Hand-over note after the visit to the growers' co-operative

They spray small, steep plots where a tractor can't turn, and today they do it with knapsacks. They want a battery-driven six-rotor drone that sprays crops, worked by one person from a pick-up. With their dealers behind them we should plan for 5,000 a year. It is a middle-priced working tool: cost matters, but not before reliability.

What they need:
- A 10 L tank and a payload of 10 kg.
- No more than 25 kg at take-off with the tank full. Above that their pilots need another licence.
- 0.18 hours in the air per charge, at 43.2 V nominal to suit their chargers and about 3,000 W in flight.
- Spraying at up to 3.5 bar, with the tank emptied within one flight.
- Each rotor able to pull 117 N, for gusts and for catching a fast descent.
- Ready to fly, at most 2.2 m across the turning blades and 600 mm high.
- For the road, a footprint of at most 1.1 x 1.0 m under the same height limit, reached without tools.
- Refilling and changing batteries in the field by hand, also without tools.
- It follows rows by satellite, is steered by radio and shows the pilot a view ahead.
- It works in its own spray, in dust and fertiliser, and is hosed down every evening.

Our own shop and regular suppliers cover plastics, rubber, castings, sheet metal, machining, welding, tube, composites, printed parts, electronics assembly and finishing. Motors, batteries, pumps and radio equipment can be bought from catalogues.

---

**What a full tank asks of each rotor**

1. **Loads.** I budget 15.3 kg for the aircraft with batteries and an empty tank. With 10 kg of liquid that is 25.3 kg, or 248 N: 41 N per rotor in a hover. Six rotors at 117 N give 702 N, an acceleration of 702 / 25.3 = 27.7 m/s² in the frame. The tank with liquid, batteries and pump is about 15.5 kg, so it pulls with 15.5 x 27.7 = 430 N. These two, 117 N at each arm's end and 430 N at the tank, size the structure in flight; landing loads must still be worked out.

2. **Rotors.** The discs are 584 mm across, and their axes stand 703.5 mm from the centre and from each other. That leaves 119.5 mm between discs and makes 1,991 mm overall. The blades are moulded in PA6-GF30 and hinge 25 mm from the rotor axis. At the 6,650 rpm that 117 N takes, a blade of about 44 g, centred at 123 mm, pulls 0.044 x 0.123 x 696² = 2.6 kN. A 12 mm brass bush, seated in the hub and in the top plate, carries this so that the bolt only clamps.

3. **Motor.** I estimate 2.9 N m at 6,650 rpm for 117 N. Torque follows thrust, so a hover needs 2.9 x 41 / 117 = 1.0 N m. A frameless outrunner rated at 1.1 N m, with a 3 N m peak, drives the hub directly. At 180 rpm/V, 3 N m takes 3 x 180 / 9.55 = 57 A, and the bridge is good for 80 A. A gearbox would allow a smaller motor but adds six sets of wearing teeth. Two 10 x 22 x 6 mm sealed bearings carry the shaft.

4. **Controller in the pod.** Six controllers in the body would send three heavy phase leads through every hinge. In the pod, a power pair and one signal lead are enough, and the finned cover cools the board in the downwash.

**Getting two metres of aircraft into a pick-up**

5. **Which way to fold.** Arms folded up would stand far above 600 mm. Folded down about a hinge 322 mm out, the nozzle's edge would sweep √(395² + 241²) = 463 mm below a hinge that stands only 460 mm high, and strike the ground. So each arm swings level through 113° about an upright M5 bolt, 24 mm beside its axis. A clip then holds each tube to its neighbour.

6. **The hinge lock.** At the butt face, 117 N on 381.5 mm makes 45 N m. The two nylon hinge halves overlap as half-shells, and a hand-turned collar with a 45 x 6 mm thread closes both. Its 45° cone presses the outer half home, and an O-ring resists turning back.

7. **Arms.** The outer arm is a 30 x 27 mm carbon tube. At the hinge's mouth, 311.5 mm from the rotor, it sees 36 N m, or 36,400 x 15 / 13,700 = 40 MPa. The inner arm is a hexagonal 6061-T6 extrusion, 34 mm across flats. At the body's last saddle it sees 63 N m, or 63,000 x 17 / 23,700 = 45 MPa. The hexagon can't turn in its seat, and a key in the hinge and a screw in the pod hold the round tube, so the rotor stays upright.

**Six arms into one moulding**

8. **Centre body.** One PA6-GF30 moulding takes all the arms. Our moulds' slides can't run out at 30° along an arm, so each arm lies between saddles that alternate above and below it, and every saddle faces a window. A two-part mould then forms them. Three M4 screws hold each arm.

**Ten litres and two batteries under 600 mm**

9. **Stacking.** Batteries on the canopy would reach 526 + 81 = 607 mm. They lie instead in a tray sunk in the top of the tank, below the body. Two six-cell packs in series give 43.2 V x 16.8 Ah = 726 Wh.

10. **Tank.** It is rotomoulded in HDPE, 3 mm thick. Blow moulding would be cheaper at 5,000 a year, but would stretch the wall thin over the narrow ridges beside the tray. Screws go into blind brass inserts in closed pockets, so no screw hole reaches the liquid. Both threaded necks are moulded separately and spin-welded in.

11. **Hanging it.** Four nylon clamps join the tank to the splayed legs, 20 x 1.5 mm tubes in 7075-T6. The load's centre lies about 26 mm ahead of the middle of clamps 130 mm apart, so a front clamp takes 430 x 0.7 / 2 = 150 N. Its insert's hold in warm HDPE is to be tested.

12. **Spray.** A bought diaphragm pump, 5 L/min and 3.5 bar, sits under the tail. It feeds four 110-015 fan nozzles under the two side pods and the two front ones. They pass about 2.5 L/min together at 3.5 bar. The drop rods hang in rubber, so that they give way when they strike the crop. The hoses under the tank and the pump's lead stay at least 60 mm above the ground, and the left hose is clipped to the front leg beside it. Loops 15 or 30 mm up would catch in stubble, and a snag at take-off could tip the aircraft. Stubble can also stand above 60 mm, so a guard must go under them.

**300 A in a machine that gets hosed**

13. **Leads.** Six pods at 52 A draw 312 A for seconds; the packs can give 25 x 16.8 = 420 A. Leads of 8 mm run through an anti-spark plug, which is also the isolator, to a six-layer heavy-copper board with ten sockets. The packs' own fuses must pass those 312 A, at which a rotor's 3.3 mm² lead would warm by about 45 K a second. So each rotor has a 60 A fuse on the board, which passes its 52 A and blows in under a second at 312 A. Whether it is quick enough at small overloads is to be tested on a coiled lead. Three turns of lead inside each carbon tube give the 47 mm that folding draws over the hinge.

14. **Water.** The canopy closes on foam. Rubber seals fill the floor windows, sealant closes the pods, and the boards are lacquered. Two 6 mm drains empty the well. Pump and flow meter have differently coded plugs, so they can't be swapped.

**Making it**
- Moulded, with draft and even walls: body, hinges, collars, clamps and leg fittings (PA6-GF30); canopy (ASA); caps (PP). The nuts' threads are cut on the lathe, which saves unscrewing moulds.
- Die-cast in A380 and drilled: pod housings, covers, clamp caps, bell caps and hubs. The fits on housing, bell cap and hub are machined.
- Turned: stator carriers, shafts, yokes, bushes and spacers.
- Sawn and drilled: inner arms, legs, skids and drop rods.
- Stamped: hub and holder plates. Laser-cut: the battery plate.
- Bought: motors, bearings, carbon tubes, packs, pump, nozzles, connectors, fuses, avionics and camera.

**Assembly and service**
- Fit inserts, leg sockets and power board to the body.
- Build and seal each pod, build its arm, then push the arm into the body, screw it down and plug it in.
- Fit necks, pump, plate and clamps to the tank. Push two legs through their clamps, offer the tank up, then add the other legs and the skids.
- Add hoses and nozzles, avionics, canopy and propellers. Strap in the packs and connect the main plug last.
- A pod comes off after five screws and, where it sprays, one hose, but its leads must be unplugged under the canopy and drawn out through the arm. A knife parts its sealant.

**Check against the brief**
- 10 L and 10 kg: barely, and to be measured with the baffles in; standing level I estimate 10.1 L up to the neck without them.
- 25 kg at take-off: missed. The budget gives 25.3 kg, and the pieces added up point to 16.9 kg dry, so 26.9 kg. A hover then takes 44 N per rotor and 2.9 x 44 / 117 = 1.09 N m, nearly all of the motor's continuous rating. With 8 L it would be 24.9 kg, just under the limit. At least 1.9 kg, plus what the baffles, hose guard and RTK receiver add, must come off the dry aircraft, castings and arms first. The packs can spare little: with a fifth kept in reserve, the flight takes 540 / 0.8 = 675 of their 726 Wh.
- 0.18 h at 43.2 V and 3,000 W: needs 540 of 726 Wh; to be tested once the weight is off. At 26.9 kg the shafts alone take 6 x 1.09 x 427 = 2,790 W in a hover, so losses and pump push it past 3,000 W.
- 3.5 bar, tank emptied in one flight: about 4 minutes by the ratings; to be tested.
- 117 N per rotor: the arms' tubes carry it, as 45 MPa, tripled at a screw hole, is 135 of the 240 MPa at which 6061-T6 yields, and carbon tube bears several times its 40 MPa. The nylon hinge and body are to be tested, but it is missed as thrust over the whole charge. At 6,000 rpm I expect 95 N. At 36 V the motor can't pass 36 x 180 = 6,480 rpm. It needs a faster winding, above 6,650 / 36 = 185 rpm/V by what the load takes off the voltage; controller, leads, fuses and plugs must then suit the higher current. My 2.9 N m lies only 3% under the motor's peak, so the torque at 117 N must be measured too.
- 2.2 m and 600 mm: met, 1,991 and 536 mm.
- Folded size: met, about 0.95 x 0.87 m of the 1.1 x 1.0 m allowed, and still 536 mm high.
- No tools: met with collars, cap, straps and plugs, though six collars take 33 turns. One person's lift into the pick-up is to be tried.
- Radio and view ahead: provided. Following rows by satellite: not shown, as the plain receiver errs by metres; it needs an RTK receiver and a base station.
- Spray, dust, fertiliser and hosing: to be tested. Ammonia from fertiliser can crack stressed brass, so blade bushes and inserts must become stainless steel.
- Cost and 5,000 a year: not costed; price and lathe time must be worked out before release.

One more weak spot can't stay. The tank has no baffles, so liquid will surge. It needs some that go in through the filler and take up less than 0.1 L, tested in flight with the tank part full.

I have yet to put the lighter build, winding, baffles, RTK receiver, stainless parts and hose guard into the model below, and I won't release it without all six.

design.py (build123d, millimetres) builds the pieces and their assembly, and ends with product, the parts list, where each made piece names the folder of its shop programs. Its other words: bodies: what moves as one, the first standing still; joins: how the copies of a body hold; joints: a tree, each at 0 in the pose drawn; stops: copies that meet at the end of a range; cables: drawn only; order: each copy with the way it comes from, and how far; show: about six seconds of the product at work; carries: the load of its use; yearly: how many are made in a year; spec: the ratings, loads, sizes and flows of such a product; drives: what moves each axis; tools: tool points with their payload; balances: it walks, flies, swims or balances. Part 1 of 4:

FILE: design.py
"""Six-rotor crop sprayer with a 10 litre tank. +x is the nose, and the tees of the skids stand on z = 0."""

import functools
import math

from build123d import *


CUT = Mode.SUBTRACT
SIDES = (1, -1)
DRAFT, LEAST_DRAFT, DIE_DRAFT, SHUT_DRAFT = 1, 0.6, 2.5, 3
SHUT_LEAN = math.tan(math.radians(SHUT_DRAFT))  # where one half of a mould shuts on the other
M3_CLEAR, M3_COARSE, M4_CLEAR, M5_CLEAR = 3.4, 3.6, 4.5, 5.5
FLANK, THREAD_PLAY, FLANK_GAP = 30, 0.4, 0.04  # of the moulded threads, each of which is (crest, root, pitch); the play is on the diameter and along the axis
RELIEF_PLAY = 0.6  # by how much a nut's relief is wider than the crest

# ---- Layout. An arm's frame has x outward from the centre, and z = 0 on the arm's axis.
ARM_Z, ROTOR_R = 460, 703.5
ARM_ANGLES = (30, 90, 150, 210, 270, 330)
SPRAY_ARMS, RED_ARMS = (0, 1, 4, 5), (2, 3)
PROP_ANGLES = (40, 165, 284, 226, 349, 190)

# ---- Centre body, z from the arms' axes. Ribs, well and bosses lie under the canopy
BODY_R, FACE_HALF, NOTCH = 170, 33, (57, 136)
BODY_FLOOR, BODY_LEDGE, BODY_TOP, BODY_WALL, LEDGE_W = -47, -35, 22, 2.5, 3.5
RIB_TOP, WELL_R, WELL_WALL, CHANNEL_HALF, CELL_CORNER, CELL_FILLET = 1.2, 51, 2, 22.4, 2, 1.2
ARM_BOLTS, ARM_BOSS_D, ARM_MOUTH_D, SEAT_HALF = (76, 112, 148), 9.5, 38, 18.9
UPPER_SADDLES, LOWER_SADDLES = [(66, 86), (102, 122), (138, 167)], [(53.6, 66), (86, 102), (122, 138)]
CANOPY_SCREW_R, CANOPY_SEAT = 161, 26
PLATE_POSTS = [(sx * 31, sy * 53.5) for sx in SIDES for sy in SIDES]
BOARD_POSTS, BOARD_Z = [(sx * 33, sy * 24) for sx in SIDES for sy in SIDES], -36
SOCKET_BOLTS = [(-20, -5), (20, -5), (0, -24)]
MAIN_HOLES, MAIN_HOLE_D, PANEL_HOLES, PANEL_HOLE_D = [(-9, 0), (9, 0)], 11, [(-128, 28), (134, -32)], 12.2  # for the main leads' grommets and two M12 panel sockets
DRAINS, DRAIN_D = [(s * 50, 0) for s in SIDES], 6  # wash water that runs in through the arms leaves the well here
ANTENNA_AT, ANTENNA_Z, ANTENNA_HOLE, SMA_THREAD = 0.7, 8, 6.5, (6.35, 0.706)  # SMA bulkhead socket, 1/4-36
CAMERA_Z, CAMERA_SCREW_Y, NOSE_WALL, PANEL_HALF, PANEL_TOP = -14, 19, 2.85, 25, 13

# ---- Canopy: each roof facet is (bearing, height at the eave, slope)
CANOPY_GAP, CANOPY_WALL, CANOPY_RIM, CANOPY_TOP, FOAM_T = 1.4, 2, -33, 66, 3  # the rim squeezes the foam by a third
ROOF = [(90, 35, 0.25), (35, 31, 0.38), (0, 30, 0.33)]
CANOPY_SLOT, CANOPY_FILLET = 4.8, 1.2  # the screws stand in radial slots, as canopy and body shrink unlike
VALLEY_HALF, VALLEY_DEEP, VALLEY_SLOPE = 16, 8, 0.4
BOOT_D, BOOT_LONG, BOOT_FLUTES = 48, 13, 30

# ---- Arms and fold hinges
HEX_AF, HEX_R, HEX_WALL, HEX_FROM, HEX_TO = 34, 6, 1.5, 54, 318
TOP_RIB, SIDE_RIB = (12, 4), (13.5, 3)  # inner face and half width of the ribs that the screws are tapped into
SLEEVE_FROM, SLEEVE_D, SLEEVE_SCREWS, SLEEVE_PAD, SLEEVE_PLAY = 265, 43, (274, 301), 22, 0.3
PIVOT, FOLD, EYE_R, EYE_HALF, FORK_HALF, HEEL_R, HEEL_T = (322, 24), 113, 6.2, 13, 18.5, 9, 5.5
LOCK, LOCK_START, LOCK_HALF_TURNS = (45, 42, 6), 2, 8
LOCK_RELIEF, GUIDE_ROOT, LOCK_FROM, LOCK_SEAT, TONGUE_TO, TONGUE_TAPER = 38, 40, 333, 369, 362, 0.8
CORE_D, CORE_TO, LEAD_BORE, LEAD_ROUND, COLLAR_D, COLLAR_RIBS, EYE_BORE = 34.1, 392, 27, 1.5, 50.6, 30, 5.2
TAIL_D, FRICTION_RING, FRICTION_AT = 37, (34, 2), 384  # a 34 x 2 O-ring under the collar keeps it from turning back
TUBE_D, TUBE_WALL, TUBE_FROM, TUBE_KEY = 30, 1.5, 324.5, (6, 4)  # a key in the hinge clocks the tube by a notch
CLIP_AT, CLIP_LUG, CLIP_LOW, CLIP_REACH, CLIP_HALF, CLIP_THROAT = (320, -30), (-8, 14), -19, 56, 5, 28.3
CLIP_RING, CLIP_EYE = 4.6, 12

# ---- Pod
POD_R, POD_WALL, DECK, DECK_UNDER, POD_FLOOR, POD_UNDER, FIN_TIP, ROD_SEAT = 38, 2.5, 21, 18, -7.5, -10, -16.5, -18
NOSE_X, NOSE_TIP_HALF, NOSE_ROOT_HALF, NOSE_TOP = 48, 21, 28, 13
CLAMP_END, CLAMP_SEAM, TUBE_STOP, CLAMP_GAP, EAR_HIGH = -86, -59, -41, 0.6, 8
COVER_PLAY = 0.5  # the cover stands off the tube, so that the shut pod slides on and only the cap clamps
POD_INLET, GROMMET_NOSE = 26, (28, 3.5)  # the leads' way into the pod, and the diameter and length of the grommet's nose that seals it
CLAMP_SCREWS = [(x, s * 21) for x in (-80, -68) for s in SIDES]
CLAMP_RIBS, CLAMP_RIB_PITCH, SPINE_HALF, SPINE_TOP, TUBE_SCREW = 9, 4.6, 7, 20, (-60, 0)  # the screw in the spine enters a hole in the tube, and so sets the rotor upright
NOSE_SCREWS, NECK_SCREWS = [(39.7, s * 14) for s in SIDES], [(-32.5, s * 23) for s in SIDES]
POD_SCREWS = NOSE_SCREWS + NECK_SCREWS
ESC_SCREWS, ESC_Z, ESC_R, ESC_T = [(0, s * 29) for s in SIDES], -4.5, 34, 1.6
PLINTH, PLINTH_TOP, PAD_T = (-13.5, 13, -18, 18), -6, 2
ROD_SCREWS, SPIGOT_D, SPIGOT_END = [(s * 13.5, 0) for s in SIDES], 6, ROD_SEAT - 2.5
LENS_HALF, LENS_LOW, LENS_HIGH = 13.5, -4.5, 7
PHASE_HOLE, PHASE_HOLE_D = (-26, 0), 11
PILOT_D, CARRIER_D, CARRIER_TOP, CARRIER_PCD = 26, 44, 41.5, 33
BEARING_BORE, BEARING_D, BEARING_W, BEARING_RING = 10, 22, 6, 13.8  # 6900-2RS
BEARING_SEAT, JOURNAL_D = BEARING_D - 0.005, BEARING_BORE + 0.005  # K7 and k5, for bearings with C3 play
STATOR_D, STATOR_BORE, STACK, SLOTS, END_TURNS = 62, 40, (26, 41), 24, 3.5
BELL_D, YOKE_BORE, YOKE, BELL_TOP, MAGNET_BORE, POLES = 70, 67, (22, 45), 50, 62.8, 28
SHAFT_HEAD_D, SPACER_D, SHAFT_PRESS, YOKE_PRESS = 14, 13, 0.05, 0.09
STATOR_PLAY = 0.04  # the stator is bonded on a slip fit, so that the bearing's seat inside it keeps its size

# ---- Propeller, 23 x 8.8 inch. A row is (span from the pivot, leading edge, trailing edge, thickness, slope)
BLADE_PIVOT, HUB_SCREW_Y, HUB_FOOT, HUB_SEAT, HUB_POST_D = 25, 14, 54, 61, 19.4
ROOT_R, ROOT_WEB, ROOT_BOSS, ROOT_T, SHIM_D, SHIM_T, PLATE_T = 15, 5.8, 18, 8, 18, 0.5, 2
BUSH_D, BUSH_SUNK, BUSH_NECK = 12, 2, 7  # the bush is seated in the hub and in the plate, so that the blade's pull doesn't bend the bolt
WAVE_GAP, WAVE_D, WAVE_T = 1, 18, 0.25  # for the wave spring that sets the blade's friction
BLADE_Z = HUB_SEAT + WAVE_GAP + SHIM_T + ROOT_T / 2
PLATE_Z = BLADE_Z + ROOT_T / 2 + SHIM_T
BLADE_ROWS = [(7, 12, -12, 4.6, 0), (17, 13, -15, 5.3, 0.04), (28, 15, -21.5, 5.5, 0.18), (43, 17.5, -30, 5.2, 0.34), (62, 19, -32, 4.6, 0.4), (100, 18, -29, 4.1, 0.29),
              (150, 15.5, -23, 3.4, 0.2), (200, 12.5, -17.5, 2.7, 0.16), (240, 10, -13, 2.2, 0.135), (258, 8.5, -10.5, 1.9, 0.125), (267, 5, -6, 1.6, 0.12)]

# ---- Landing gear. A leg's frame has z up the leg from the skid's axis, and y outward
GEAR_D, GEAR_WALL, SKID_LONG, SKID_Y, SKID_Z, LEG_X, SPLAY = 20, 1.5, 500, 235, 13, 65, 16
GEAR_SEAT, FITTING_D, TEE_HALF, TEE_TOP, LEG_FOOT, TEE_EAR = GEAR_D + 0.2, 26, 21, 44, 13, (17.5, 38)
CROSS_NUT = (5, 19)  # a threaded spacer lies across the tube and takes a screw from each side
LEG_SEAT = (ARM_Z + BODY_FLOOR - SKID_Z) / math.cos(math.radians(SPLAY))
LEG_TOP, SOCKET_LOW, SOCKET_PIN, FLANGE_T = round(LEG_SEAT) - 7, round(LEG_SEAT) - 38, round(LEG_SEAT) - 25, 4
CLAMP_AT, CLAMP_LONG, TAB_T, TAB_END, TAB_FILLET, CLAMP_EAR, EAR_HALF, SLIT = 234, 34, 4.5, 9, 2, 17.5, 5, 1.6
CLAMP_BOLT, CLAMP_BOLT_HOLE = CLAMP_LONG / 2, 3.2  # a bolt through the leg sets the clamp's height and angle

# ---- Main plug: the pair lies aslant on its leads, between the near pack and the rear leg
MAIN_PLUG, PLUG_AT, PLUG_SLANT, PLUG_BOOT, PLUG_SPIGOT = (56, 15, 26), (-81, -126, 313), 35, 12, 10
PLUG_TIE, PLUG_TIE_AT = (3.6, 1.2), 320  # a cable tie to the leg keeps the socket from flapping
LABEL, LABEL_BEHIND = (14, 20, 0.6), 66

# ---- Tank. A facet is three of its corners on the +y side, before the edges are rounded. It is moulded without baffles
TANK_WALL, TANK_ROUND, TANK_BRIM, TANK_EDGE, TANK_BOTTOM = 3, 12, 7, 5, 100
BELT_REAR, BELT_FRONT, TAIL, CHIN = (-105, 156, 216), (126, 156, 216), (-173, 75, 188), (196, 50, 186)
TOP_REAR, TOP_FRONT, KEEL_REAR, KEEL_FRONT = (-133, 100, 279), (127, 100, 298), (-139, 66, 143), (133, 68, TANK_BOTTOM)  # the sump is so wide that the tank takes 10 L while the humps round the tray stay full of air
SHOULDER, CHEEK = (-105, 122, 281), (177, 84, 246)
PUMP_ROOF, SUMP_SLOPE = 143, (-14, 56)
TRAY, TRAY_HALF, TRAY_Z, LEDGE_HALF, LEDGE_Y, LEDGE_Z, DENT_DEEP = (-93, 90), 102, 240, 15, 123, 248, 3
GUTTER_FROM, GUTTER_HALF, GUTTER_Z, GUTTER_FALL = -40, 30, 234, 2  # it drains the tray over the tail
FILLER, FILLER_TILT, CROWN_R = (230, 0, 284), 11, 80
SNOUT_R, SNOUT_DROP, SNOUT_FLARE, SNOUT_RISE, SNOUT_LONG, SNOUT_BLEND = 59, 8, 15, 17, 150, 30
FILLER_THREAD, FILLER_BORE, OUTLET_THREAD, OUTLET_BORE, OUTLET_X = (92, 88.4, 8), 84, (32, 29.6, 4), 25, 96
# The shop's hollow moulds take no inserts, so these are melted into blind pockets afterwards
LEDGE_INSERT, SMALL_INSERT, NUT_FLANGE = (12, 8, 18), (7, 6, 10), 2  # each is (hole, length, flange's diameter); the flanges' thickness
POCKET_STOCK, POCKET_ROOM, POCKET_ROUND = 0.3, 1, 2  # what the drill takes from the wall; room for the melt under the insert; the radius on the mould's pin
PACK, PACK_X, STRAPS, STRAP_W, STRAP_T, SHELF_T = (142, 94, 81), -2, (42, -46), 20, 1.5, 2
SHELF_SCREWS = [(x, s * 62) for x in (-79, 76) for s in SIDES]
PUMP_X, PUMP_DROP, PUMP_FEET = -66, 36, [(x, s * 32) for x in (-24, 24) for s in SIDES]

# ---- Drop rods, z from the arm's axis
ROD_D, ROD_WALL, ROD_TOP, ROD_END, HOLDER_END, HOSE_ENTRY, ENTRY_D = 16, 1, -46, -192, -72, -78.5, 11
ROD_PIP, PIP_D, RUBBER_D, RUBBER_FLANGE, RETAINER_T, RETAINER_BORE = -58, 6, 20, (38, 27), 1.5, 20.4
TIE_INNER, TIE_OUTER, HOSE_D, BRANCH_D = 212, 505, 8, 6


def turn(point, degrees):
    c, s = math.cos(math.radians(degrees)), math.sin(math.radians(degrees))
    return point[0] * c - point[1] * s, point[0] * s + point[1] * c


def rect(x0, x1, y0, y1):
    return [(x0, y0), (x1, y0), (x1, y1), (x0, y1)]


def anticlockwise(points):
    return points if sum(a[0] * b[1] - b[0] * a[1] for a, b in zip(points, points[1:] + points[:1])) > 0 else points[::-1]


def grown(points, by):
    """An anticlockwise polygon with every side moved outward."""
    out = []
    for a, b, c in zip(points[-1:] + points[:-1], points, points[1:] + points[:1]):
        n, m = (Vector(q[1] - p[1], p[0] - q[0]).normalized() for p, q in ((a, b), (b, c)))
        shift = (n + m) * by / (1 + n.dot(m))
        out.append((b[0] + shift.X, b[1] + shift.Y))
    return out


def prism(outline, z0, z1, draft=0, r=0, on=Plane.XY):
    """An outline with corners of radius r, extruded from z0 to z1 and narrowing by the draft on the way."""
    way = 1 if z1 > z0 else -1
    with BuildPart() as part:
        with BuildSketch() as sketch:
            Polygon(*anticlockwise([(x, way * y) for x, y in outline]), align=None)
            if r:
                fillet(sketch.vertices(), r)
        extrude(amount=abs(z1 - z0), taper=draft)
    return on.location * Pos(0, 0, z0) * Rot(90 - 90 * way, 0, 0) * part.part.solid()


def pocket(outline, z0, z1, draft, r, floor_r):
    """Such a prism with the edges of its floor, at z1, rounded."""
    with BuildPart() as part:
        add(prism(outline, z0, z1, draft, r))
        fillet(part.edges().filter_by_position(Axis.Z, z1 - 0.01, z1 + 0.01), floor_r)
    return part.part.solid()


def box(x0, x1, y0, y1, z0, z1):
    return Solid.make_box(abs(x1 - x0), abs(y1 - y0), abs(z1 - z0), Plane((min(x0, x1), min(y0, y1), min(z0, z1))))


def rod(a, b, d, end_d=None):
    """A cylinder from a to b, or a cone that ends at end_d."""
    run = Vector(b) - Vector(a)
    base = Plane(Plane(origin=a, z_dir=run).location * Rot(0, 0, 25))
    return Solid.make_cone(d / 2, end_d / 2, run.length, base) if end_d and end_d != d else Solid.make_cylinder(d / 2, run.length, base)


def post(at, z0, z1, d, draft=0):
    """An upright boss or hole, d across at z0."""
    return rod((*at, z0), (*at, z1), d, d - 2 * abs(z1 - z0) * math.tan(math.radians(draft)))


def turned(profile, on=Plane.XY):
    """A profile of (diameter, height) revolved about the plane's normal."""
    with BuildPart() as part:
        with BuildSketch(Plane.XZ):
            Polygon(*anticlockwise([(d / 2, z) for d, z in profile]), align=None)
        revolve(axis=Axis.Z)
    return on.location * part.part.solid()


def ring(d, bore, z0, z1, on=Plane.XY):
    return turned([(bore, z0), (d, z0), (d, z1), (bore, z1)], on)


def drilled_hole(place, d, deep):
    """A blind hole of that full depth, with the drill's point; the place looks out of it."""
    return place * turned([(0, 1), (d, 1), (d, -deep), (0, -deep - 0.3 * d)])


def strip(line, wide):
    """The outline of a rib along a line of corners."""
    normals = [Vector(b[1] - a[1], a[0] - b[0]).normalized() for a, b in zip(line, line[1:])]
    mitres = [(n + m) * wide / 2 / (1 + n.dot(m)) for n, m in zip(normals[:1] + normals, normals + normals[-1:])]
    return anticlockwise([(x + s * m.X, y + s * m.Y) for s in SIDES for (x, y), m in list(zip(line, mitres))[::s]])


def hexagon(af):
    return [turn((af / math.sqrt(3), 0), 60 * k) for k in range(6)]


def hex_bar(x0, x1, grow=0, draft=0, sharp=False):
    """The inner arm's section along x, grown all round."""
    return prism([turn(p, 30) for p in hexagon(HEX_AF + 2 * grow)], x0, x1, draft, 0 if sharp else HEX_R + grow, Plane(origin=(0, 0, 0), x_dir=(0, 0, 1), z_dir=(1, 0, 0)))


def round_z(shapes, angles):
    return [Rot(0, 0, a) * s for a in angles for s in shapes]


def quartered(points):
    """The points of the first quadrant, and their three mirror images."""
    return [[(sx * x, sy * y) for x, y in points] for sx in SIDES for sy in SIDES]


def one(*shapes, less=()):
    """A finished piece from plain features."""
    with BuildPart() as part:
        add(list(shapes))
        if less:
            add(list(less), mode=CUT)
    return part.part


def flank_half(thread, d, wider=0.0):
    """Half the ridge's width at that diameter."""
    crest, root, pitch = thread
    return pitch / 4 + wider / 2 + ((crest + root) / 2 - d) / 2 * math.tan(math.radians(FLANK))


def half_turns(thread, start, count, small, big, wider=0.0):
    """A right-hand ridge about z between two diameters, half a turn at a time, from +x at that height."""
    _, root, pitch = thread
    low, high = flank_half(thread, small, wider), flank_half(thread, big, wider)
    with BuildPart() as part:
        with BuildSketch(Plane.XZ):
            Polygon((small / 2, -low), (big / 2, -high), (big / 2, high), (small / 2, low), align=None)
        sweep(path=Edge.make_helix(pitch, pitch / 2, root / 2), is_frenet=True)
    return [Pos(0, 0, start + k * pitch / 2) * Rot(0, 0, 180 * k) * part.part.solid() for k in range(count)]


def ridges(thread, start, count):
    return half_turns(thread, start, count, thread[1] - 0.6, thread[0])


def groove_start(start):
    """A nut that is screwed home bears on the ridge's lower flank, so its groove lies higher by the play."""
    return start + THREAD_PLAY / 2 - FLANK_GAP


def grooves(thread, start, mouth, relief):
    """The nut's thread for those ridges, from its mouth into its relief. The shop has no unscrewing cores, so it is cut on the lathe"""
    crest, root, pitch = thread
    first = groove_start(start) - pitch * math.ceil((start - mouth) / pitch + 0.5)
    return half_turns(thread, first, math.ceil(2 * (relief - first) / pitch + 0.7), root - 0.2, crest + THREAD_PLAY, THREAD_PLAY)


# ======== Places
ARMS = [Rot(0, 0, a) * Pos(0, 0, ARM_Z) for a in ARM_ANGLES]
PODS = [a * Pos(ROTOR_R, 0, 0) for a in ARMS]
ROTORS = [p * Rot(0, 0, spin - a) for p, spin, a in zip(PODS, PROP_ANGLES, ARM_ANGLES)]
BLADES = [[r * Rot(0, 0, a) * Pos(BLADE_PIVOT, 0, 0) for a in (0, 180)] for r in ROTORS]
BODY = Pos(0, 0, ARM_Z)
LEGS = [Rot(0, 0, a) * Pos(x, SKID_Y, SKID_Z) * Rot(SPLAY, 0, 0) for a in (0, 180) for x in (LEG_X, -LEG_X)]
LEG_HEAD_Y = SKID_Y - LEG_SEAT * math.sin(math.radians(SPLAY))
FILLER_AT = Pos(*FILLER) * Rot(0, FILLER_TILT, 0)
OUTLET_AT = Pos(OUTLET_X, 0, TANK_BOTTOM) * Rot(180, 0, 0)
FLIP = Rot(180, 0, 0)


def at(place, x=0, y=0, z=0):
    return tuple(round(v, 3) for v in (place * Pos(x, y, z)).position)


def way(place, x=0, y=0, z=0):
    return tuple(round(v, 5) for v in (place * Pos(x, y, z)).position - place.position)


def toward(point, direction):
    """The place of a screw whose head stands at the point and looks in that direction."""
    return Plane(origin=point, z_dir=direction).location


# ======== Tank
def facet(a, b, c, inside):
    normal = (Vector(b) - Vector(a)).cross(Vector(c) - Vector(a)).normalized()
    return Plane(origin=a, z_dir=normal if normal.dot(Vector(a) - Vector(inside)) > 0 else -normal)


def across(p):
    return p[0], -p[1], p[2]


def pebble(facets, inside, radius, grow):
    """The solid within facets (and their images across y = 0), with round edges, grown all round."""
    corners = facets + [[across(p) for p in f] for f in facets if across(f[0]) not in f]
    with BuildPart() as part:
        with Locations(inside):
            Box(900, 900, 900)
        for f in corners:
            split(bisect_by=facet(*f, inside).offset(-radius), keep=Keep.BOTTOM)
        offset(amount=radius + grow, kind=Kind.ARC)
    return part.part


def flat(a, b):
    """The facet that runs across the tank through two corners."""
    return [a, across(a), b]


def shifted(p, x=0, y=0, z=0):
    return p[0] + x, p[1] + y, p[2] + z


def tank_hull(grow):
    band = [shifted(BELT_REAR, 0, -4, -8), shifted(BELT_FRONT, 0, -4, -8), shifted(BELT_REAR, 0, -5.5, 12)]
    return pebble([[BELT_REAR, BELT_FRONT, SHOULDER], band, [BELT_REAR, BELT_FRONT, KEEL_FRONT], flat(KEEL_FRONT, shifted(KEEL_FRONT, -50)),
                   flat(TAIL, TOP_REAR), flat(TAIL, KEEL_REAR), flat(CHIN, KEEL_FRONT), [BELT_REAR, TAIL, TOP_REAR], [BELT_REAR, TAIL, KEEL_REAR],
                   [BELT_FRONT, CHEEK, TOP_FRONT], [BELT_FRONT, CHEEK, CHIN], [BELT_FRONT, CHIN, KEEL_FRONT]], (0, 0, 200), TANK_ROUND, grow)


def tank_snout(grow):
    """The nose under the filler: a rising cone with a round tip."""
    r = SNOUT_R + grow
    tangent, root = (turn((x, r), -SNOUT_FLARE) for x in (0, -SNOUT_LONG))
    with BuildPart() as part:
        with BuildSketch(Plane(Pos(*at(FILLER_AT, z=-SNOUT_DROP)) * Rot(0, -SNOUT_RISE, 0) * Plane.XZ.location)):
            with BuildLine():
                Polyline(tangent, root, (root[0], 0), (r, 0))
                CenterArc((0, 0), r, 0, 90 - SNOUT_FLARE)
            make_face()
        revolve(axis=Axis(at(FILLER_AT, z=-SNOUT_DROP), Vector(1, 0, 0).rotate(Axis.Y, -SNOUT_RISE)))
    return part.part


def tank_roof(grow):
    """What lies under the tank's top, which runs over a round crown into the filler's deck."""
    top = facet(*flat(TOP_REAR, TOP_FRONT), (0, 0, 0)).offset(grow)
    with BuildPart() as part:
        add(box(-300, 400, -200, 200, 0, 400))
        for plane in (top, Plane(FILLER_AT).offset(grow)):
            split(bisect_by=plane, keep=Keep.BOTTOM)
        fillet(part.edges().sort_by(Axis.Z)[-1], CROWN_R + grow)
    return part.part


def hollow(solid, radius, grow):
    """A hollow of the tank, with round inside edges; it widens as the tank shrinks."""
    with BuildPart() as part:
        add(solid)
        offset(amount=radius - grow, kind=Kind.ARC)
    return part.part


def tank_hollows(grow):
    r = 5
    tray = prism(grown(rect(*TRAY, -TRAY_HALF, TRAY_HALF), 4 - r), TRAY_Z + 85, TRAY_Z + r, 3)
    rise = (PUMP_ROOF - TANK_BOTTOM) / (SUMP_SLOPE[1] - SUMP_SLOPE[0])
    step = prism([(-260, 40), (-260, PUMP_ROOF - 20), (SUMP_SLOPE[0] - 6, PUMP_ROOF - 20), (SUMP_SLOPE[0] - 6 + (PUMP_ROOF - 60) / rise, 40)], -200, 200, on=Plane.XZ)
    ledges = [prism(rect(x + r - LEDGE_HALF - 3, x + LEDGE_HALF + 3 - r, s * 92, s * 180), LEDGE_Z + 62, LEDGE_Z + r, 3) for x in (LEG_X, -LEG_X) for s in SIDES]
    gutter = Pos(GUTTER_FROM, 0, GUTTER_Z) * Rot(0, -GUTTER_FALL, 0) * prism(grown(rect(-160, 0, -GUTTER_HALF, GUTTER_HALF), 4 - r), 85, r, 3)
    flank = facet(BELT_REAR, BELT_FRONT, SHOULDER, (0, 0, 200))
    flank = Plane(origin=(0, *BELT_REAR[1:]), x_dir=(-1, 0, 0), z_dir=flank.z_dir)
    dent = prism([(-38, 22), (38, 22), (20, 110), (-20, 110)], 8, r - DENT_DEEP, 40, on=flank)
    return [hollow(tray, r, grow), hollow(step, 20, grow), *(hollow(s, r, grow) for s in ledges + [gutter] + round_z([dent], (0, 180)))]


def creases(part, degrees=5):
    """The edges of a solid at which its faces turn by more than that."""
    faces = {}
    for face in part.faces():
        for edge in face.edges():
            faces.setdefault(edge, []).append(face)
    return [e for e, f in faces.items() if len(f) == 2 and e.length > 0.01 and f[0].normal_at(e @ 0.5).get_angle(f[1].normal_at(e @ 0.5)) > degrees]


@functools.cache
def tank_body(grow=0):
    """The tank as a solid, grown all round."""
    with BuildPart() as part:
        add([tank_hull(grow), tank_snout(grow)])
        fillet(creases(part.part), SNOUT_BLEND - grow)
        add(tank_roof(grow), mode=Mode.INTERSECT)
        fillet(creases(part.part), TANK_BRIM + grow)
        add(tank_hollows(grow), mode=CUT)
        fillet(creases(part.part), TANK_EDGE + grow)
    return part.part


TANK_HOLES = [(FILLER_AT, FILLER_BORE), (OUTLET_AT, OUTLET_BORE)]
LEDGE_NUTS = [Rot(0, 0, a) * Pos(x, LEDGE_Y, LEDGE_Z) for a in (0, 180) for x in (LEG_X, -LEG_X)]
SHELF_NUTS = [Pos(x, y, TRAY_Z) for x, y in SHELF_SCREWS]
PUMP_NUTS = [Pos(PUMP_X + x, y, PUMP_ROOF) * FLIP for x, y in PUMP_FEET]
TANK_NUTS = [(p, LEDGE_INSERT) for p in LEDGE_NUTS] + [(p, SMALL_INSERT) for p in SHELF_NUTS + PUMP_NUTS]


def moulded_pocket(size, grow=0):
    """What the mould's pin leaves for an insert; grown, it is the cup inside the tank. The wall closes round it, so that no hole leads into the liquid."""
    d, deep = size[0] - 2 * POCKET_STOCK, size[1] + POCKET_ROOM
    core = d - 2 * POCKET_ROUND
    with BuildPart() as part:
        add(turned([(0, 1), (core + 0.3, 1), (core, 1 - deep), (0, 1 - deep - 0.3 * core)]))
        offset(amount=POCKET_ROUND + grow, kind=Kind.ARC)
    return part.part


def moulded_pockets(grow=0):
    return [place * moulded_pocket(size, grow) for place, size in TANK_NUTS]


def tank_room():
    return one(tank_body(-TANK_WALL), less=moulded_pockets(TANK_WALL))


def make_tank():
    with BuildPart() as part:
        add(tank_body())
        add(tank_room(), mode=CUT)
        add([p * post((0, 0), 1, -TANK_WALL - 2, d) for p, d in TANK_HOLES], mode=CUT)
        add([drilled_hole(place, d, deep + POCKET_ROOM) for place, (d, deep, _) in TANK_NUTS], mode=CUT)
    return part.part


NECK_HIGH, NECK_FLANGE, CAP_WALL, SIEVE_LIP = 30, 3, 2.6, 4
OUTLET_HIGH, ELBOW_THREAD, ELBOW_HOLE, O_RING, O_RING_GROOVE = 16, (10, 1), 10.2, 1.5, (13.6, 1.2)
FILLER_GASKET, OUTLET_GASKET = (3, 1), (2, 0.3)  # thickness and squeeze: the filler's is foam, which a hand seats and frees
FILLER_ROOF, OUTLET_ROOF = NECK_HIGH + FILLER_GASKET[0] - FILLER_GASKET[1], OUTLET_HIGH + OUTLET_GASKET[0] - OUTLET_GASKET[1]
FILLER_START, FILLER_CAP_LOW, OUTLET_START, OUTLET_CAP_LOW, VENT_D = 8, 6, 5, 4, 2
VALVE_D, VALVE_HIGH, VALVE_BOSS = 18, 5, 21.6  # a valve under the breather keeps the liquid in when the nose dips


def tank_neck(thread, start, count, bore, lip, high):
    """Moulded with its thread and spin-welded in, as the tank's two-part mould cannot free both the tray and a neck"""
    crest, d, _ = thread
    return one(turned([(bore - 2 * lip, -TANK_WALL), (bore - 0.6, -TANK_WALL), (bore - 0.3, 0), (crest + 8, 0), (crest + 7.8, NECK_FLANGE), (d, NECK_FLANGE), (d, high - 0.4), (d - 0.8, high),
                       (bore + 0.5, high), (bore, NECK_FLANGE), (bore - 2 * lip + 0.3, NECK_FLANGE)]), *ridges(thread, start, count))


def make_filler_neck():
    return tank_neck(FILLER_THREAD, FILLER_START, 3, FILLER_BORE, SIEVE_LIP, NECK_HIGH)


def make_outlet_neck():
    return tank_neck(OUTLET_THREAD, OUTLET_START, 4, OUTLET_BORE, SIEVE_LIP - 1, OUTLET_HIGH)


def relief_from(thread, roof):
    return roof - 1.5 * thread[2]


def screw_cap(thread, start, low, roof, ribs, rib):
    """A cap from its mouth at z = low, with grip ribs and a chamfer at each end of its thread; its roof squeezes a flat gasket onto the neck."""
    big, small, relief = thread[0] + RELIEF_PLAY, thread[1] + THREAD_PLAY, relief_from(thread, roof)
    d, top, lead_in = thread[0] + 2 * CAP_WALL, roof + CAP_WALL, (big - small) / 2
    grip = prism(rect(d / 2 - 1.5, d / 2 + rib, -0.3 * rib - 0.8, 0.3 * rib + 0.8), low, top - 2.5, 2)
    with BuildPart() as part:
        add(turned([(small, low + lead_in), (big, low), (d + 0.6, low), (d, top - 1.5), (d - 3, top), (0, top), (0, roof + 0.6), (big - 9, roof + 0.6), (big - 8.4, roof), (big, roof), (big, relief), (small, relief - lead_in)]))
        add(round_z([grip], [360 * k / ribs for k in range(ribs)]))
    return part.part, grooves(thread, start, low, relief), top


def make_filler_cap(cut=True):
    shell, thread, top = screw_cap(FILLER_THREAD, FILLER_START, FILLER_CAP_LOW, FILLER_ROOF, 24, 2.4)
    mouth = top - VALVE_HIGH
    with BuildPart() as part:
        add([shell, post((0, 0), top - 1, top + 3, 24, 20), post((0, 0), top - 1, mouth, VALVE_BOSS, DRAFT)])
        add([turned([(0, mouth), (VALVE_D + 1, mouth), (VALVE_D, mouth + 0.8), (VALVE_D, top), (0, top)]), post((0, 0), top - 1, top + 4, VENT_D)], mode=CUT)  # the valve's seat and the breather
        for turn_of_thread in thread * cut:
            add(turn_of_thread, mode=CUT)
    return part.part


def make_outlet_cap(cut=True):
    shell, thread, top = screw_cap(OUTLET_THREAD, OUTLET_START, OUTLET_CAP_LOW, OUTLET_ROOF, 12, 1.4)
    with BuildPart() as part:
        add([shell, post((0, 0), top - 1, top + 4, 18.6, 2)])
        add([post((0, 0), top - CAP_WALL, top + 5, ELBOW_HOLE + 0.2, DRAFT), post((0, 0), top + 4 - O_RING_GROOVE[1], top + 5, O_RING_GROOVE[0])], mode=CUT)  # for an M10 x 1 elbow and its 10 x 1.5 O-ring
        for turn_of_thread in thread * cut:
            add(turn_of_thread, mode=CUT)
    return part.part


def make_filler_gasket():
    return one(ring(FILLER_THREAD[0] + RELIEF_PLAY + 0.4, FILLER_BORE - 4, 0, FILLER_GASKET[0]))


def make_outlet_gasket():
    return one(ring(OUTLET_THREAD[0] + RELIEF_PLAY + 0.2, OUTLET_BORE - 5, 0, OUTLET_GASKET[0]))


SHELF_Z = TRAY_Z + NUT_FLANGE
PACK_Z = SHELF_Z + SHELF_T


def shelf_sketch():
    with BuildSketch() as sketch:
        with Locations((sum(TRAY) / 2, 0)):
            RectangleRounded(TRAY[1] - TRAY[0] - 14, 2 * PACK[1], 8)
        with Locations(*SHELF_SCREWS):
            Circle(M3_COARSE / 2, mode=CUT)
        for side in SIDES:
            with Locations(*[(PACK_X + 17 * k, side * 42) for k in range(-3, 4)]):
                SlotOverall(62, 6, rotation=side * 65, mode=CUT)
    return sketch.sketch


def make_battery_plate():
    with BuildPart() as part:
        extrude(shelf_sketch(), SHELF_T)
    return part.part


# ======== Centre body and canopy
QUADRANT = [turn((BODY_R, -44), 30), turn((BODY_R, FACE_HALF), 30), NOTCH, (FACE_HALF, BODY_R)]
OUTLINE = QUADRANT + [(-x, y) for x, y in QUADRANT[::-1]] + [(-x, -y) for x, y in QUADRANT] + [(x, -y) for x, y in QUADRANT[::-1]]
WEB = [[(18, 86), (44, 86), (69, 58.5)], [(44, 86), (44, 124)], [(18, 124), (44, 124), (102, 97), (110, 83)], [(102, 97), (121, 115)], [(55, 74), (85, 127)],
       [(44, 104), (80, 82), (85, 70)], [(146, -2), (146, 64)], [(146, 26), (168, 26)]]
SOCKET_POSTS = [(sx * (LEG_X + x), sy * (round(LEG_HEAD_Y) + y)) for sx in SIDES for sy in SIDES for x, y in SOCKET_BOLTS]
INSERT_M3, INSERT_M4, WALL_HOLE_DEEP = (4, 6), (5, 8), 3.6
CANOPY_SCREWS = [turn((CANOPY_SCREW_R, 0), a) for a in ARM_ANGLES]


def antenna_place():
    """On the canopy's wall behind the near side arm, looking out."""
    a, b = Vector(-NOTCH[0], -NOTCH[1], CANOPY_RIM), Vector(-QUADRANT[1][0], -QUADRANT[1][1], CANOPY_RIM)
    along = (b - a).normalized()
    rim = Plane(origin=a + (b - a) * ANTENNA_AT, x_dir=-along, z_dir=(-along.Y, along.X, 0)).offset(CANOPY_GAP + CANOPY_WALL)
    return rim.location * Rot(-DRAFT, 0, 0) * Pos(0, ANTENNA_Z - CANOPY_RIM, 0)


def leaning(a, b, by):
    """A saddle's ends, moved outward where they meet a saddle of the other side."""
    shared = {x for span in UPPER_SADDLES for x in span} & {x for span in LOWER_SADDLES for x in span}
    return a - by * (a in shared), b + by * (b in shared)


def saddle_cells(saddles, z_open, z_shut):
    """The cells on the back of each saddle; on the upper ones, ribs cross at the bolt's boss."""
    half, cells = CHANNEL_HALF - 1.8, []
    for span, x in zip(saddles, ARM_BOLTS):
        a, b = leaning(*span, -HEX_AF / 2 * SHUT_LEAN)
        cells += [rect(*run, s, s * half) for run in ((a + 2, x - 1), (x + 1, b - 2)) for s in SIDES] if z_open > 0 else [rect(a + 2, b - 2, -half, half)]
    bosses = [post((x, 0), 0, BODY_TOP + 2, ARM_BOSS_D + 1, 1.5) for x in ARM_BOLTS]
    with BuildPart() as part:
        add([prism(cell, z_open, z_shut, LEAST_DRAFT, CELL_CORNER) for cell in cells])
        add([hex_bar(WELL_R, BODY_R, 3, sharp=True), *bosses], mode=CUT)
        fillet([e for e in creases(part.part, 20) if abs((e @ 0.5).Z - z_open) > 0.01], CELL_FILLET)
    return part.part


def window(a, b, reach):
    """The outline of an arm's window where it comes out, at z = reach."""
    half = SEAT_HALF + CELL_FILLET + 0.1
    return grown(rect(*leaning(a, b, HEX_AF / 2 * SHUT_LEAN), -half, half), abs(reach) * math.tan(math.radians(LEAST_DRAFT)))


def window_core(a, b, reach):
    """A window with the arm's seat that faces it. Across the arm its ends lean, as the mould's halves shut on each other there."""
    (x0, _), _, (x1, mouth), _ = window(a, b, reach)
    waist, flat_z = mouth - abs(reach) * math.tan(math.radians(LEAST_DRAFT)), math.copysign(HEX_AF / 2 + 0.5, reach)
    (near0, near1), (far0, far1) = (leaning(a, b, s * abs(flat_z) * SHUT_LEAN) for s in SIDES)
    ends = prism([(x0, reach), (near0, flat_z), (far0, -flat_z), (far1, -flat_z), (near1, flat_z), (x1, reach)], -CHANNEL_HALF, CHANNEL_HALF, on=Plane.XZ)
    with BuildPart() as part:
        add(prism([(-waist, 0), (waist, 0), (mouth, reach), (-mouth, reach)], x0 - 1, x1 + 1, on=Plane.YZ) & ends)
        fillet([e for e in part.edges() if abs((e % 0.5).Z) > 0.9], CELL_FILLET)
        add(hex_bar(x0 - 1, x1 + 1, 0.12, sharp=True) & box(x0, x1, -SEAT_HALF, SEAT_HALF, -HEX_AF, HEX_AF) & ends)
    return part.part


def arm_ways(side):
    """The arm lies between upper and lower saddles, each facing a window, as the mould's slides cannot run at 30 degrees"""
    reach = BODY_TOP + 1 if side > 0 else BODY_FLOOR - 1
    faced, backed = (LOWER_SADDLES, UPPER_SADDLES)[::side]
    flare = abs(reach) * math.tan(math.radians(LEAST_DRAFT))
    ways = [window_core(a, b, reach) for a, b in faced]
    leads = [rod((WELL_R - 2, 0, 0), (HEX_FROM + 1, 0, 0), LEAD_BORE), prism(grown(rect(WELL_R - 2, HEX_FROM + 1, -LEAD_BORE / 2, LEAD_BORE / 2), flare), reach, 0, LEAST_DRAFT)]
    return ways + leads * (side > 0) + [saddle_cells(backed, reach, side * 9)]


def body_cells():
    """The well, and the cells between wall, ribs and arm channels, with round corners and floors."""
    top, floor = BODY_TOP + 1, BODY_FLOOR + BODY_WALL
    with BuildSketch() as plan:
        Polygon(*grown(OUTLINE, -2.6), align=None)
        Polygon(*hexagon(2 * (WELL_R + WELL_WALL) + 0.6), align=None, mode=CUT)
        for angle in ARM_ANGLES:
            Polygon(*strip([(0, 0), turn((BODY_R, 0), angle)], 2 * CHANNEL_HALF), align=None, mode=CUT)
        for rib in [image for line in WEB for image in quartered(line)]:
            Polygon(*strip(rib, RIB_TOP), align=None, mode=CUT)
    outlines = [[tuple(edge @ 0)[:2] for edge in face.outer_wire().order_edges()] for face in plan.faces()]
    return [pocket(outline, top, floor, LEAST_DRAFT, CELL_CORNER, CELL_FILLET) for outline in outlines + [hexagon(2 * WELL_R + 0.6)]]


def make_centre_body(drilled=True):
    floor = BODY_FLOOR + BODY_WALL
    with BuildPart() as part:
        add([prism(OUTLINE, BODY_LEDGE, BODY_TOP, LEAST_DRAFT, 3), prism(OUTLINE, BODY_LEDGE, BODY_FLOOR, 3, 3),
             prism(grown(OUTLINE, LEDGE_W), BODY_LEDGE, BODY_LEDGE - BODY_WALL, 3, 3)])
        add(body_cells(), mode=CUT)
        add([post(p, floor - 1, floor + 9, 10, 2) for p in SOCKET_POSTS] + [post(p, floor - 1, BOARD_Z, 7, 2) for p in BOARD_POSTS]
            + [post(p, floor - 1, BODY_TOP, 10, LEAST_DRAFT) for p in PLATE_POSTS])
        for side in SIDES:
            add(round_z([one(*arm_ways(side))], ARM_ANGLES), mode=CUT)
        add([post(p, HEX_AF / 2 + 2, CANOPY_SEAT, 8.6, 2) for p in CANOPY_SCREWS])
        add(round_z([post((x, 0), BODY_TOP + 1, 0, M4_CLEAR) for x in ARM_BOLTS], ARM_ANGLES) + body_holes() + post_cores(), mode=CUT)
        add(antenna_place() * prism([(-5.5, -6), (5.5, -6), (6, 16), (-6, 16)], -8, -2), mode=CUT)  # the antenna's socket comes down into this notch with the canopy
        if drilled:
            add([drilled_hole(place, d, WALL_HOLE_DEEP) for place, d in wall_holes()], mode=CUT)
    return part.part


def wall_holes():
    """For the arms, and for the camera's lead and screws."""
    mouths = [(Rot(0, 0, a) * Plane.YZ.offset(BODY_R).location, ARM_MOUTH_D) for a in ARM_ANGLES]
    return mouths + [(CAMERA_AT, 8)] + [(CAMERA_AT * Pos(s * CAMERA_SCREW_Y, 0, 0), M3_CLEAR) for s in SIDES]


def post_cores():
    return [post(p, BODY_FLOOR - 1, BODY_TOP - INSERT_M3[1] - 4.5, 6.6, LEAST_DRAFT) for p in PLATE_POSTS]


def body_holes():
    """Upright holes: for inserts, for the board's screws, for the leads' grommets and sockets, and the well's drains."""
    floor = BODY_FLOOR + BODY_WALL
    return ([post(p, BODY_FLOOR - 1, BODY_FLOOR + INSERT_M4[1] + 1.5, INSERT_M4[0]) for p in SOCKET_POSTS] + [post(p, BOARD_Z + 1, floor, 2.3) for p in BOARD_POSTS]
            + [post(p, CANOPY_SEAT + 1, CANOPY_SEAT - INSERT_M3[1] - 1, INSERT_M3[0]) for p in CANOPY_SCREWS]
            + [post(p, BODY_TOP + 1, BODY_TOP - INSERT_M3[1] - 2, INSERT_M3[0]) for p in PLATE_POSTS]
            + [post(p, BODY_FLOOR - 1, floor + 1, d) for holes, d in ((MAIN_HOLES, MAIN_HOLE_D), (PANEL_HOLES, PANEL_HOLE_D), (DRAINS, DRAIN_D)) for p in holes])


SEAL_T, SEAL_DEEP, SEAL_WALL, SEAL_SQUEEZE, SEAL_LAP = 1.5, 6, 2, 0.3, 2


def make_belly_seal():
    """Its three hollow plugs are pressed into an arm's windows in the floor, and keep the spray out of the body"""
    plugs = [grown(window(a, b, BODY_FLOOR), SEAL_SQUEEZE) for a, b in UPPER_SADDLES]
    (x0, y0), (x1, y1) = plugs[0][0], plugs[-1][2]
    with BuildPart() as part:
        add(prism(rect(x0 - SEAL_LAP, x1 + SEAL_LAP / 2, y0 - SEAL_LAP, y1 + SEAL_LAP), BODY_FLOOR, BODY_FLOOR - SEAL_T, 3, 2))
        add([prism(plug, BODY_FLOOR, BODY_FLOOR + SEAL_DEEP, LEAST_DRAFT, CELL_FILLET + SEAL_SQUEEZE) for plug in plugs])
        add([prism(grown(plug, -SEAL_WALL), BODY_FLOOR + SEAL_DEEP, BODY_FLOOR, 2, 1) for plug in plugs], mode=CUT)
    return part.part


def roof_planes(drop):
    bearings = {(m + s * a) % 360: (high, slope) for a, high, slope in ROOF for m in (0, 180) for s in SIDES}
    return [Plane(origin=(*turn((BODY_R + 3, 0), a), high), z_dir=(*turn((slope, 0), a), 1)).offset(-drop) for a, (high, slope) in bearings.items()] + [Plane.XY.offset(CANOPY_TOP - drop)]


def under_roof(solid, drop):
    with BuildPart() as part:
        add(solid)
        for plane in roof_planes(drop):
            split(bisect_by=plane, keep=Keep.BOTTOM)
    return part.part


def canopy_form(inside=0.0):
    """The canopy's outer form, or a smaller one that reaches past its rim."""
    half, low = VALLEY_HALF + inside * math.hypot(1, 1 / VALLEY_SLOPE), CANOPY_TOP - VALLEY_DEEP
    vee = prism([(0, low - half * VALLEY_SLOPE), *[(s * (half + 80), low + 80 * VALLEY_SLOPE) for s in SIDES]], -200, 200, on=Plane.YZ)
    with BuildPart() as part:
        add(under_roof(prism(grown(OUTLINE, CANOPY_GAP + CANOPY_WALL - inside), CANOPY_RIM - bool(inside), CANOPY_TOP + 5, DRAFT, 5 - inside), inside))
        add(one(vee, less=[under_roof(box(-210, 210, -210, 210, 0, 90), VALLEY_DEEP + inside)]), mode=CUT)
    return part.part


def canopy_room():
    """The inside, with the corner between roof and wall rounded."""
    with BuildPart() as part:
        add(canopy_form(CANOPY_WALL))
        fillet([e for e in creases(part.part, 45) if e.center().Z > CANOPY_RIM], CANOPY_FILLET)
    return part.part


def flared(half, low, high):
    """An outline that is so wide at its top, and widens downward as a shut-off must."""
    foot = half + (high - low) * SHUT_LEAN
    return [(-foot, low), (foot, low), (half, high), (-half, high)]


def canopy_notches():
    """Openings up from the rim: over the six root boots, and over the camera panel."""
    r, low = BOOT_D / 2 - 0.7, CANOPY_RIM - 1
    with BuildSketch(Plane.YZ.offset(BODY_R - 4)) as arch:
        half, high = turn((r, 0), SHUT_DRAFT + 1)
        Circle(r)
        Polygon(*flared(half + 0.05, low, high), align=None)
    with BuildPart() as notch:
        extrude(arch.sketch, 12)
    return round_z([notch.part], ARM_ANGLES) + [prism(flared(PANEL_HALF + 0.5, low, CAMERA_Z + PANEL_TOP + 1), BODY_R - 4, BODY_R + 8, on=Plane.YZ)]


def make_canopy(drilled=True):
    with BuildPart() as part:
        add(canopy_form())
        add(one(canopy_room(), less=[post(p, CANOPY_SEAT + 20, CANOPY_SEAT, 12.4, 2) for p in CANOPY_SCREWS]), mode=CUT)
        add(canopy_notches(), mode=CUT)
        add([post(p, CANOPY_SEAT + 20, CANOPY_SEAT + CANOPY_WALL, 8.6, 2) for p in CANOPY_SCREWS], mode=CUT)  # screw wells
        with BuildSketch(Plane.XY.offset(CANOPY_SEAT)):
            with PolarLocations(CANOPY_SCREW_R, len(ARM_ANGLES), ARM_ANGLES[0]):
                SlotOverall(CANOPY_SLOT, M3_COARSE)
        extrude(amount=CANOPY_WALL, mode=CUT)
        if drilled:
            add(antenna_place() * post((0, 0), 1, -CANOPY_WALL - 1, ANTENNA_HOLE), mode=CUT)
    return part.part


def gasket_sketch():
    with BuildSketch() as sketch:
        for by, mode in ((LEDGE_W, Mode.ADD), (0.2, CUT)):
            with BuildSketch(mode=mode) as line:
                Polygon(*grown(OUTLINE, by), align=None)
                fillet(line.vertices(), 3)
    return sketch.sketch


def make_canopy_gasket():
    with BuildPart() as part:
        extrude(gasket_sketch(), FOAM_T)
    return part.part


SOCKET_R, SIGNAL_R, XT60_PITCH = 30, 43, 7.2  # XT60 sockets
SOCKETS = [Rot(0, 0, a) * Pos(SOCKET_R, 0, 0) * Rot(0, 0, 90) for a in ARM_ANGLES] + [Pos(sx * 19, sy * 31.5, 0) for sx in SIDES for sy in SIDES]
XT60_POLES = [(s * XT60_PITCH / 2, 0) for s in SIDES]

POWER_BOARD = [(38, 27), (28, 38), (-28, 38), (-38, 27), (-38, -27), (-28, -38), (28, -38), (38, -27)]
BOARD_T, MAIN_PAD_HOLE, FUSE_R = 2, 6, 19
PLATE_HOLES = [(turn((SIGNAL_R, 0), a), 9) for a in ARM_ANGLES] + [(p, M3_CLEAR) for p in PLATE_POSTS]
COVER_PLATE_AF, COVER_PLATE_R, PLATE_TONGUE, FEED_SLOT = 120, 5, (124, 26), (-41, 7)
GNSS_BEARING, GNSS_R = 60, 96  # where the fields of the main leads and the arms' leads nearly cancel


def make_power_board():
    return one(prism(POWER_BOARD, 0, BOARD_T), less=[post(p, -1, 3, 3.2) for p in BOARD_POSTS] + [post(p, -1, 3, MAIN_PAD_HOLE) for p in MAIN_HOLES]
               + [socket * post(p, -1, 3, 4.5) for socket in SOCKETS for p in XT60_POLES])


def make_cover_plate():
    """Its tongue holds the compass high up, away from the power leads, and its open slot lets it lift off past the leads."""
    corner, (tip, half), (end, slot) = hexagon(COVER_PLATE_AF), PLATE_TONGUE, FEED_SLOT
    root, mouth = (corner[0][0] - y * math.tan(math.radians(30)) for y in (half, slot))
    tongue = [turn(p, GNSS_BEARING) for p in ((root, -half), (tip, -half), (tip, half), (root, half))]
    outline = [corner[0], *tongue, corner[2], (-mouth, slot), (end, slot), (end, -slot), (-mouth, -slot), *corner[4:]]
    return one(prism(outline, 0, PLATE_T, r=COVER_PLATE_R), less=[post(p, -1, 3, d) for p, d in PLATE_HOLES])


CAMERA_AT = Pos(QUADRANT[0][0], 0, BODY_LEDGE) * Rot(0, -LEAST_DRAFT, 0) * Plane.YZ.shift_origin((0, 0, CAMERA_Z - BODY_LEDGE)).location
CAMERA_DEEP, LENS_BARREL = 16, 12


def make_camera_panel():
    """A hood on the nose, from the body's wall along z; its flange fills the canopy's notch down to the gasket"""
    with BuildPart() as part:
        add([prism(flared(PANEL_HALF, CANOPY_RIM - CAMERA_Z, PANEL_TOP), 0, 2.5, 3, 2), prism(rect(-14, 14, -12.8, 12.8), 0, CAMERA_DEEP + 2, 4, 4)])
        add(prism(rect(-12, 12, -10.8, 10.8), 0, CAMERA_DEEP, 4, 2.5), mode=CUT)
        add([post((0, 0), 0, 20, LENS_BARREL + 0.4)] + [post((s * CAMERA_SCREW_Y, 0), -1, 3, M3_CLEAR) for s in SIDES], mode=CUT)
    return part.part


# ======== Arms
BOOT_FROM = BODY_R - 0.7
ALONG_ARM = Plane.YZ.offset(BODY_R)


def boot_bore():
    return [hex_bar(BODY_R - 1, BODY_R + BOOT_LONG + 1, -0.9), rod((BODY_R - 1, 0, 0), (BODY_R + 5, 0, 0), 41, 39)]


def make_root_boot():
    """It presses on the body's wall; its apron fills the canopy's notch down to the gasket."""
    r, back = BOOT_D / 2, BOOT_FROM - BODY_R
    flute = one(prism(rect(r - 6, r, -1, 1), 4, BOOT_LONG - 1, 2), less=[turned([(BOOT_D - 0.4, 4), (BOOT_D - 1, 8), (BOOT_D - 5, BOOT_LONG - 1), (BOOT_D + 4, BOOT_LONG - 1), (BOOT_D + 4, 4)])])
    with BuildPart() as part:
        add(turned([(0, back), (BOOT_D, back), (BOOT_D - 0.2, 5), (BOOT_D - 3, 6), (BOOT_D - 3.5, 8.5), (BOOT_D - 6, 9.5), (BOOT_D - 7, BOOT_LONG), (0, BOOT_LONG)], ALONG_ARM))
        add(prism(flared(r - 0.3, CANOPY_RIM, -2), back, CANOPY_GAP + CANOPY_WALL, 2, on=ALONG_ARM))
        add([ALONG_ARM.location * f for f in round_z([flute], [360 * k / BOOT_FLUTES for k in range(BOOT_FLUTES)])])
        add(boot_bore(), mode=CUT)
    return part.part


SLEEVE_WAYS = [(0, 1, 0), (0, 0, 1), (0, -1, 0)]


def sleeve_holes(d, ways=SLEEVE_WAYS):
    return [rod((x, 0, 0), Vector(x, 0, 0) + Vector(w) * 30, d) for x in SLEEVE_SCREWS for w in ways]


def arm_ribs():
    """In y and z."""
    (top, top_half), (side, side_half), reach = TOP_RIB, SIDE_RIB, HEX_AF / 2 - 0.2
    return [rect(-top_half, top_half, top, reach)] + [rect(s * side, s * (reach + 0.5), -side_half, side_half) for s in SIDES]


def make_inner_arm():
    with BuildPart() as part:
        add(hex_bar(HEX_FROM, HEX_TO))
        add(hex_bar(HEX_FROM, HEX_TO, -HEX_WALL), mode=CUT)
        add([prism(rib, HEX_FROM, HEX_TO, on=Plane.YZ) for rib in arm_ribs()])
        add([post((x, 0), 0, 20, 4) for x in ARM_BOLTS] + sleeve_holes(3), mode=CUT)
    return part.part


def sleeve_bore():
    grip = HEX_TO - 30
    return [hex_bar(grip, HEX_TO, SLEEVE_PLAY / 2), hex_bar(SLEEVE_FROM, grip, SLEEVE_PLAY / 2 + (grip - SLEEVE_FROM) * math.tan(math.radians(LEAST_DRAFT)), LEAST_DRAFT)]


def both_ways(outline, up, down, r=0):
    """An outline at z = 0, drawn up and down with draft."""
    return [prism(outline, 0, up, DRAFT, r), prism(outline, 0, down, DRAFT, r)]


COLLAR_AT = Pos(LOCK_FROM, 0, 0) * Rot(0, 90, 0)
LOCK_D, SEAT_END = LOCK[1], LOCK_SEAT + (LOCK[1] - TAIL_D) / 2


def lead_way(depth):
    """The leads' bore behind a butt face, with a round edge for them to slide over."""
    s, r = math.copysign(1, depth), LEAD_BORE / 2
    with BuildPart() as part:
        with BuildSketch(Plane.XY) as sketch:
            Polygon(*anticlockwise([(PIVOT[0] + x, y) for x, y in ((-s, 0), (depth, 0), (depth, r), (0, r), (0, r + 2), (-s, r + 2))]), align=None)
            fillet(sketch.vertices().sort_by_distance((PIVOT[0], r))[0], LEAD_ROUND)
        revolve(axis=Axis.X)
    return one(part.part, less=[box(PIVOT[0], PIVOT[0] - 2 * s, -r - 3, r + 3, -r - 3, r + 3)])


def make_inner_hinge():
    px, py = PIVOT
    with BuildPart() as part:
        add(turned([(0, SLEEVE_FROM), (SLEEVE_D + 1.4, SLEEVE_FROM), (SLEEVE_D + 1.4, SLEEVE_FROM + 3), (SLEEVE_D, SLEEVE_FROM + 4), (SLEEVE_D, px), (0, px)], Plane.YZ))
        add([rod((x, 0, 0), Vector(x, 0, 0) + Vector(w) * SLEEVE_PAD, 12, 7.5) for x in SLEEVE_SCREWS for w in SLEEVE_WAYS])
        # Fork, with the floor that stops the heel of the outer half
        add(both_ways([(px - HEEL_R, 2), (px - 1, 2), (px - 1, py), (px - HEEL_R, py + 2)], FORK_HALF, -FORK_HALF) + [post(PIVOT, 0, s * FORK_HALF, 15, DRAFT) for s in SIDES])
        pockets = [prism(rect(px - HEEL_R + 2.2, px - 3.2, 5, 17), s * (FORK_HALF + 1), s * 11, 2, 0.8) for s in SIDES]
        add([one(p, less=[rod((SLEEVE_FROM, 0, 0), (px, 0, 0), SLEEVE_D + 0.2)]) for p in pockets], mode=CUT)
        add([post(PIVOT, -EYE_HALF - 0.2, EYE_HALF + 0.2, 2 * EYE_R + 1.2), box(px - 20, px + 20, py, py + 20, -EYE_HALF - 0.2, EYE_HALF + 0.2),
             box(px, px + 20, 0, py + 20, -EYE_HALF - 0.2, EYE_HALF + 0.2)], mode=CUT)
        # Tongue: the thread stands on its full wall
        tongue = turned([(CORE_D + 0.2, px), (LOCK_D, px), (LOCK_D - 0.2, TONGUE_TO - 1), (LOCK_D - 2, TONGUE_TO), (CORE_D + 0.2 + TONGUE_TAPER, TONGUE_TO)], Plane.YZ)
        add(one(tongue, *[COLLAR_AT * r for r in ridges(LOCK, LOCK_START, LOCK_HALF_TURNS)[1::2]], less=[box(px, TONGUE_TO, -1.5, 30, -30, 30)]))
        # Lug of the transport clip
        add([post(CLIP_AT, 0, z, 11, DRAFT) for z in CLIP_LUG] + both_ways(rect(CLIP_AT[0] - 2.2, CLIP_AT[0] + 1.8, CLIP_AT[1], -10), CLIP_LUG[1], CLIP_LUG[0]))
        add(sleeve_bore() + [lead_way(HEX_TO - 1 - px)], mode=CUT)
        add(sleeve_holes(M3_CLEAR) + [post(PIVOT, -30, 30, 5.1), post(CLIP_AT, -30, 30, 4.2)], mode=CUT)
    return part.part


def tube_seat():
    """Straight where it centres the carbon tube, and flared toward the mouth, where the glue fills it."""
    d, grip = TUBE_D + 0.1, TUBE_FROM + 30
    return turned([(0, TUBE_FROM), (d, TUBE_FROM), (d, grip), (d + 2 * (CORE_TO - grip) * math.tan(math.radians(LEAST_DRAFT)), CORE_TO), (0, CORE_TO)], Plane.YZ)


def tube_key(play=0.0):
    long, wide = TUBE_KEY
    return box(TUBE_FROM - 0.5, TUBE_FROM + long + 5 * play, -wide / 2 - play, wide / 2 + play, LEAD_BORE / 2 + 0.2 - 10 * play, TUBE_D / 2 + 1)
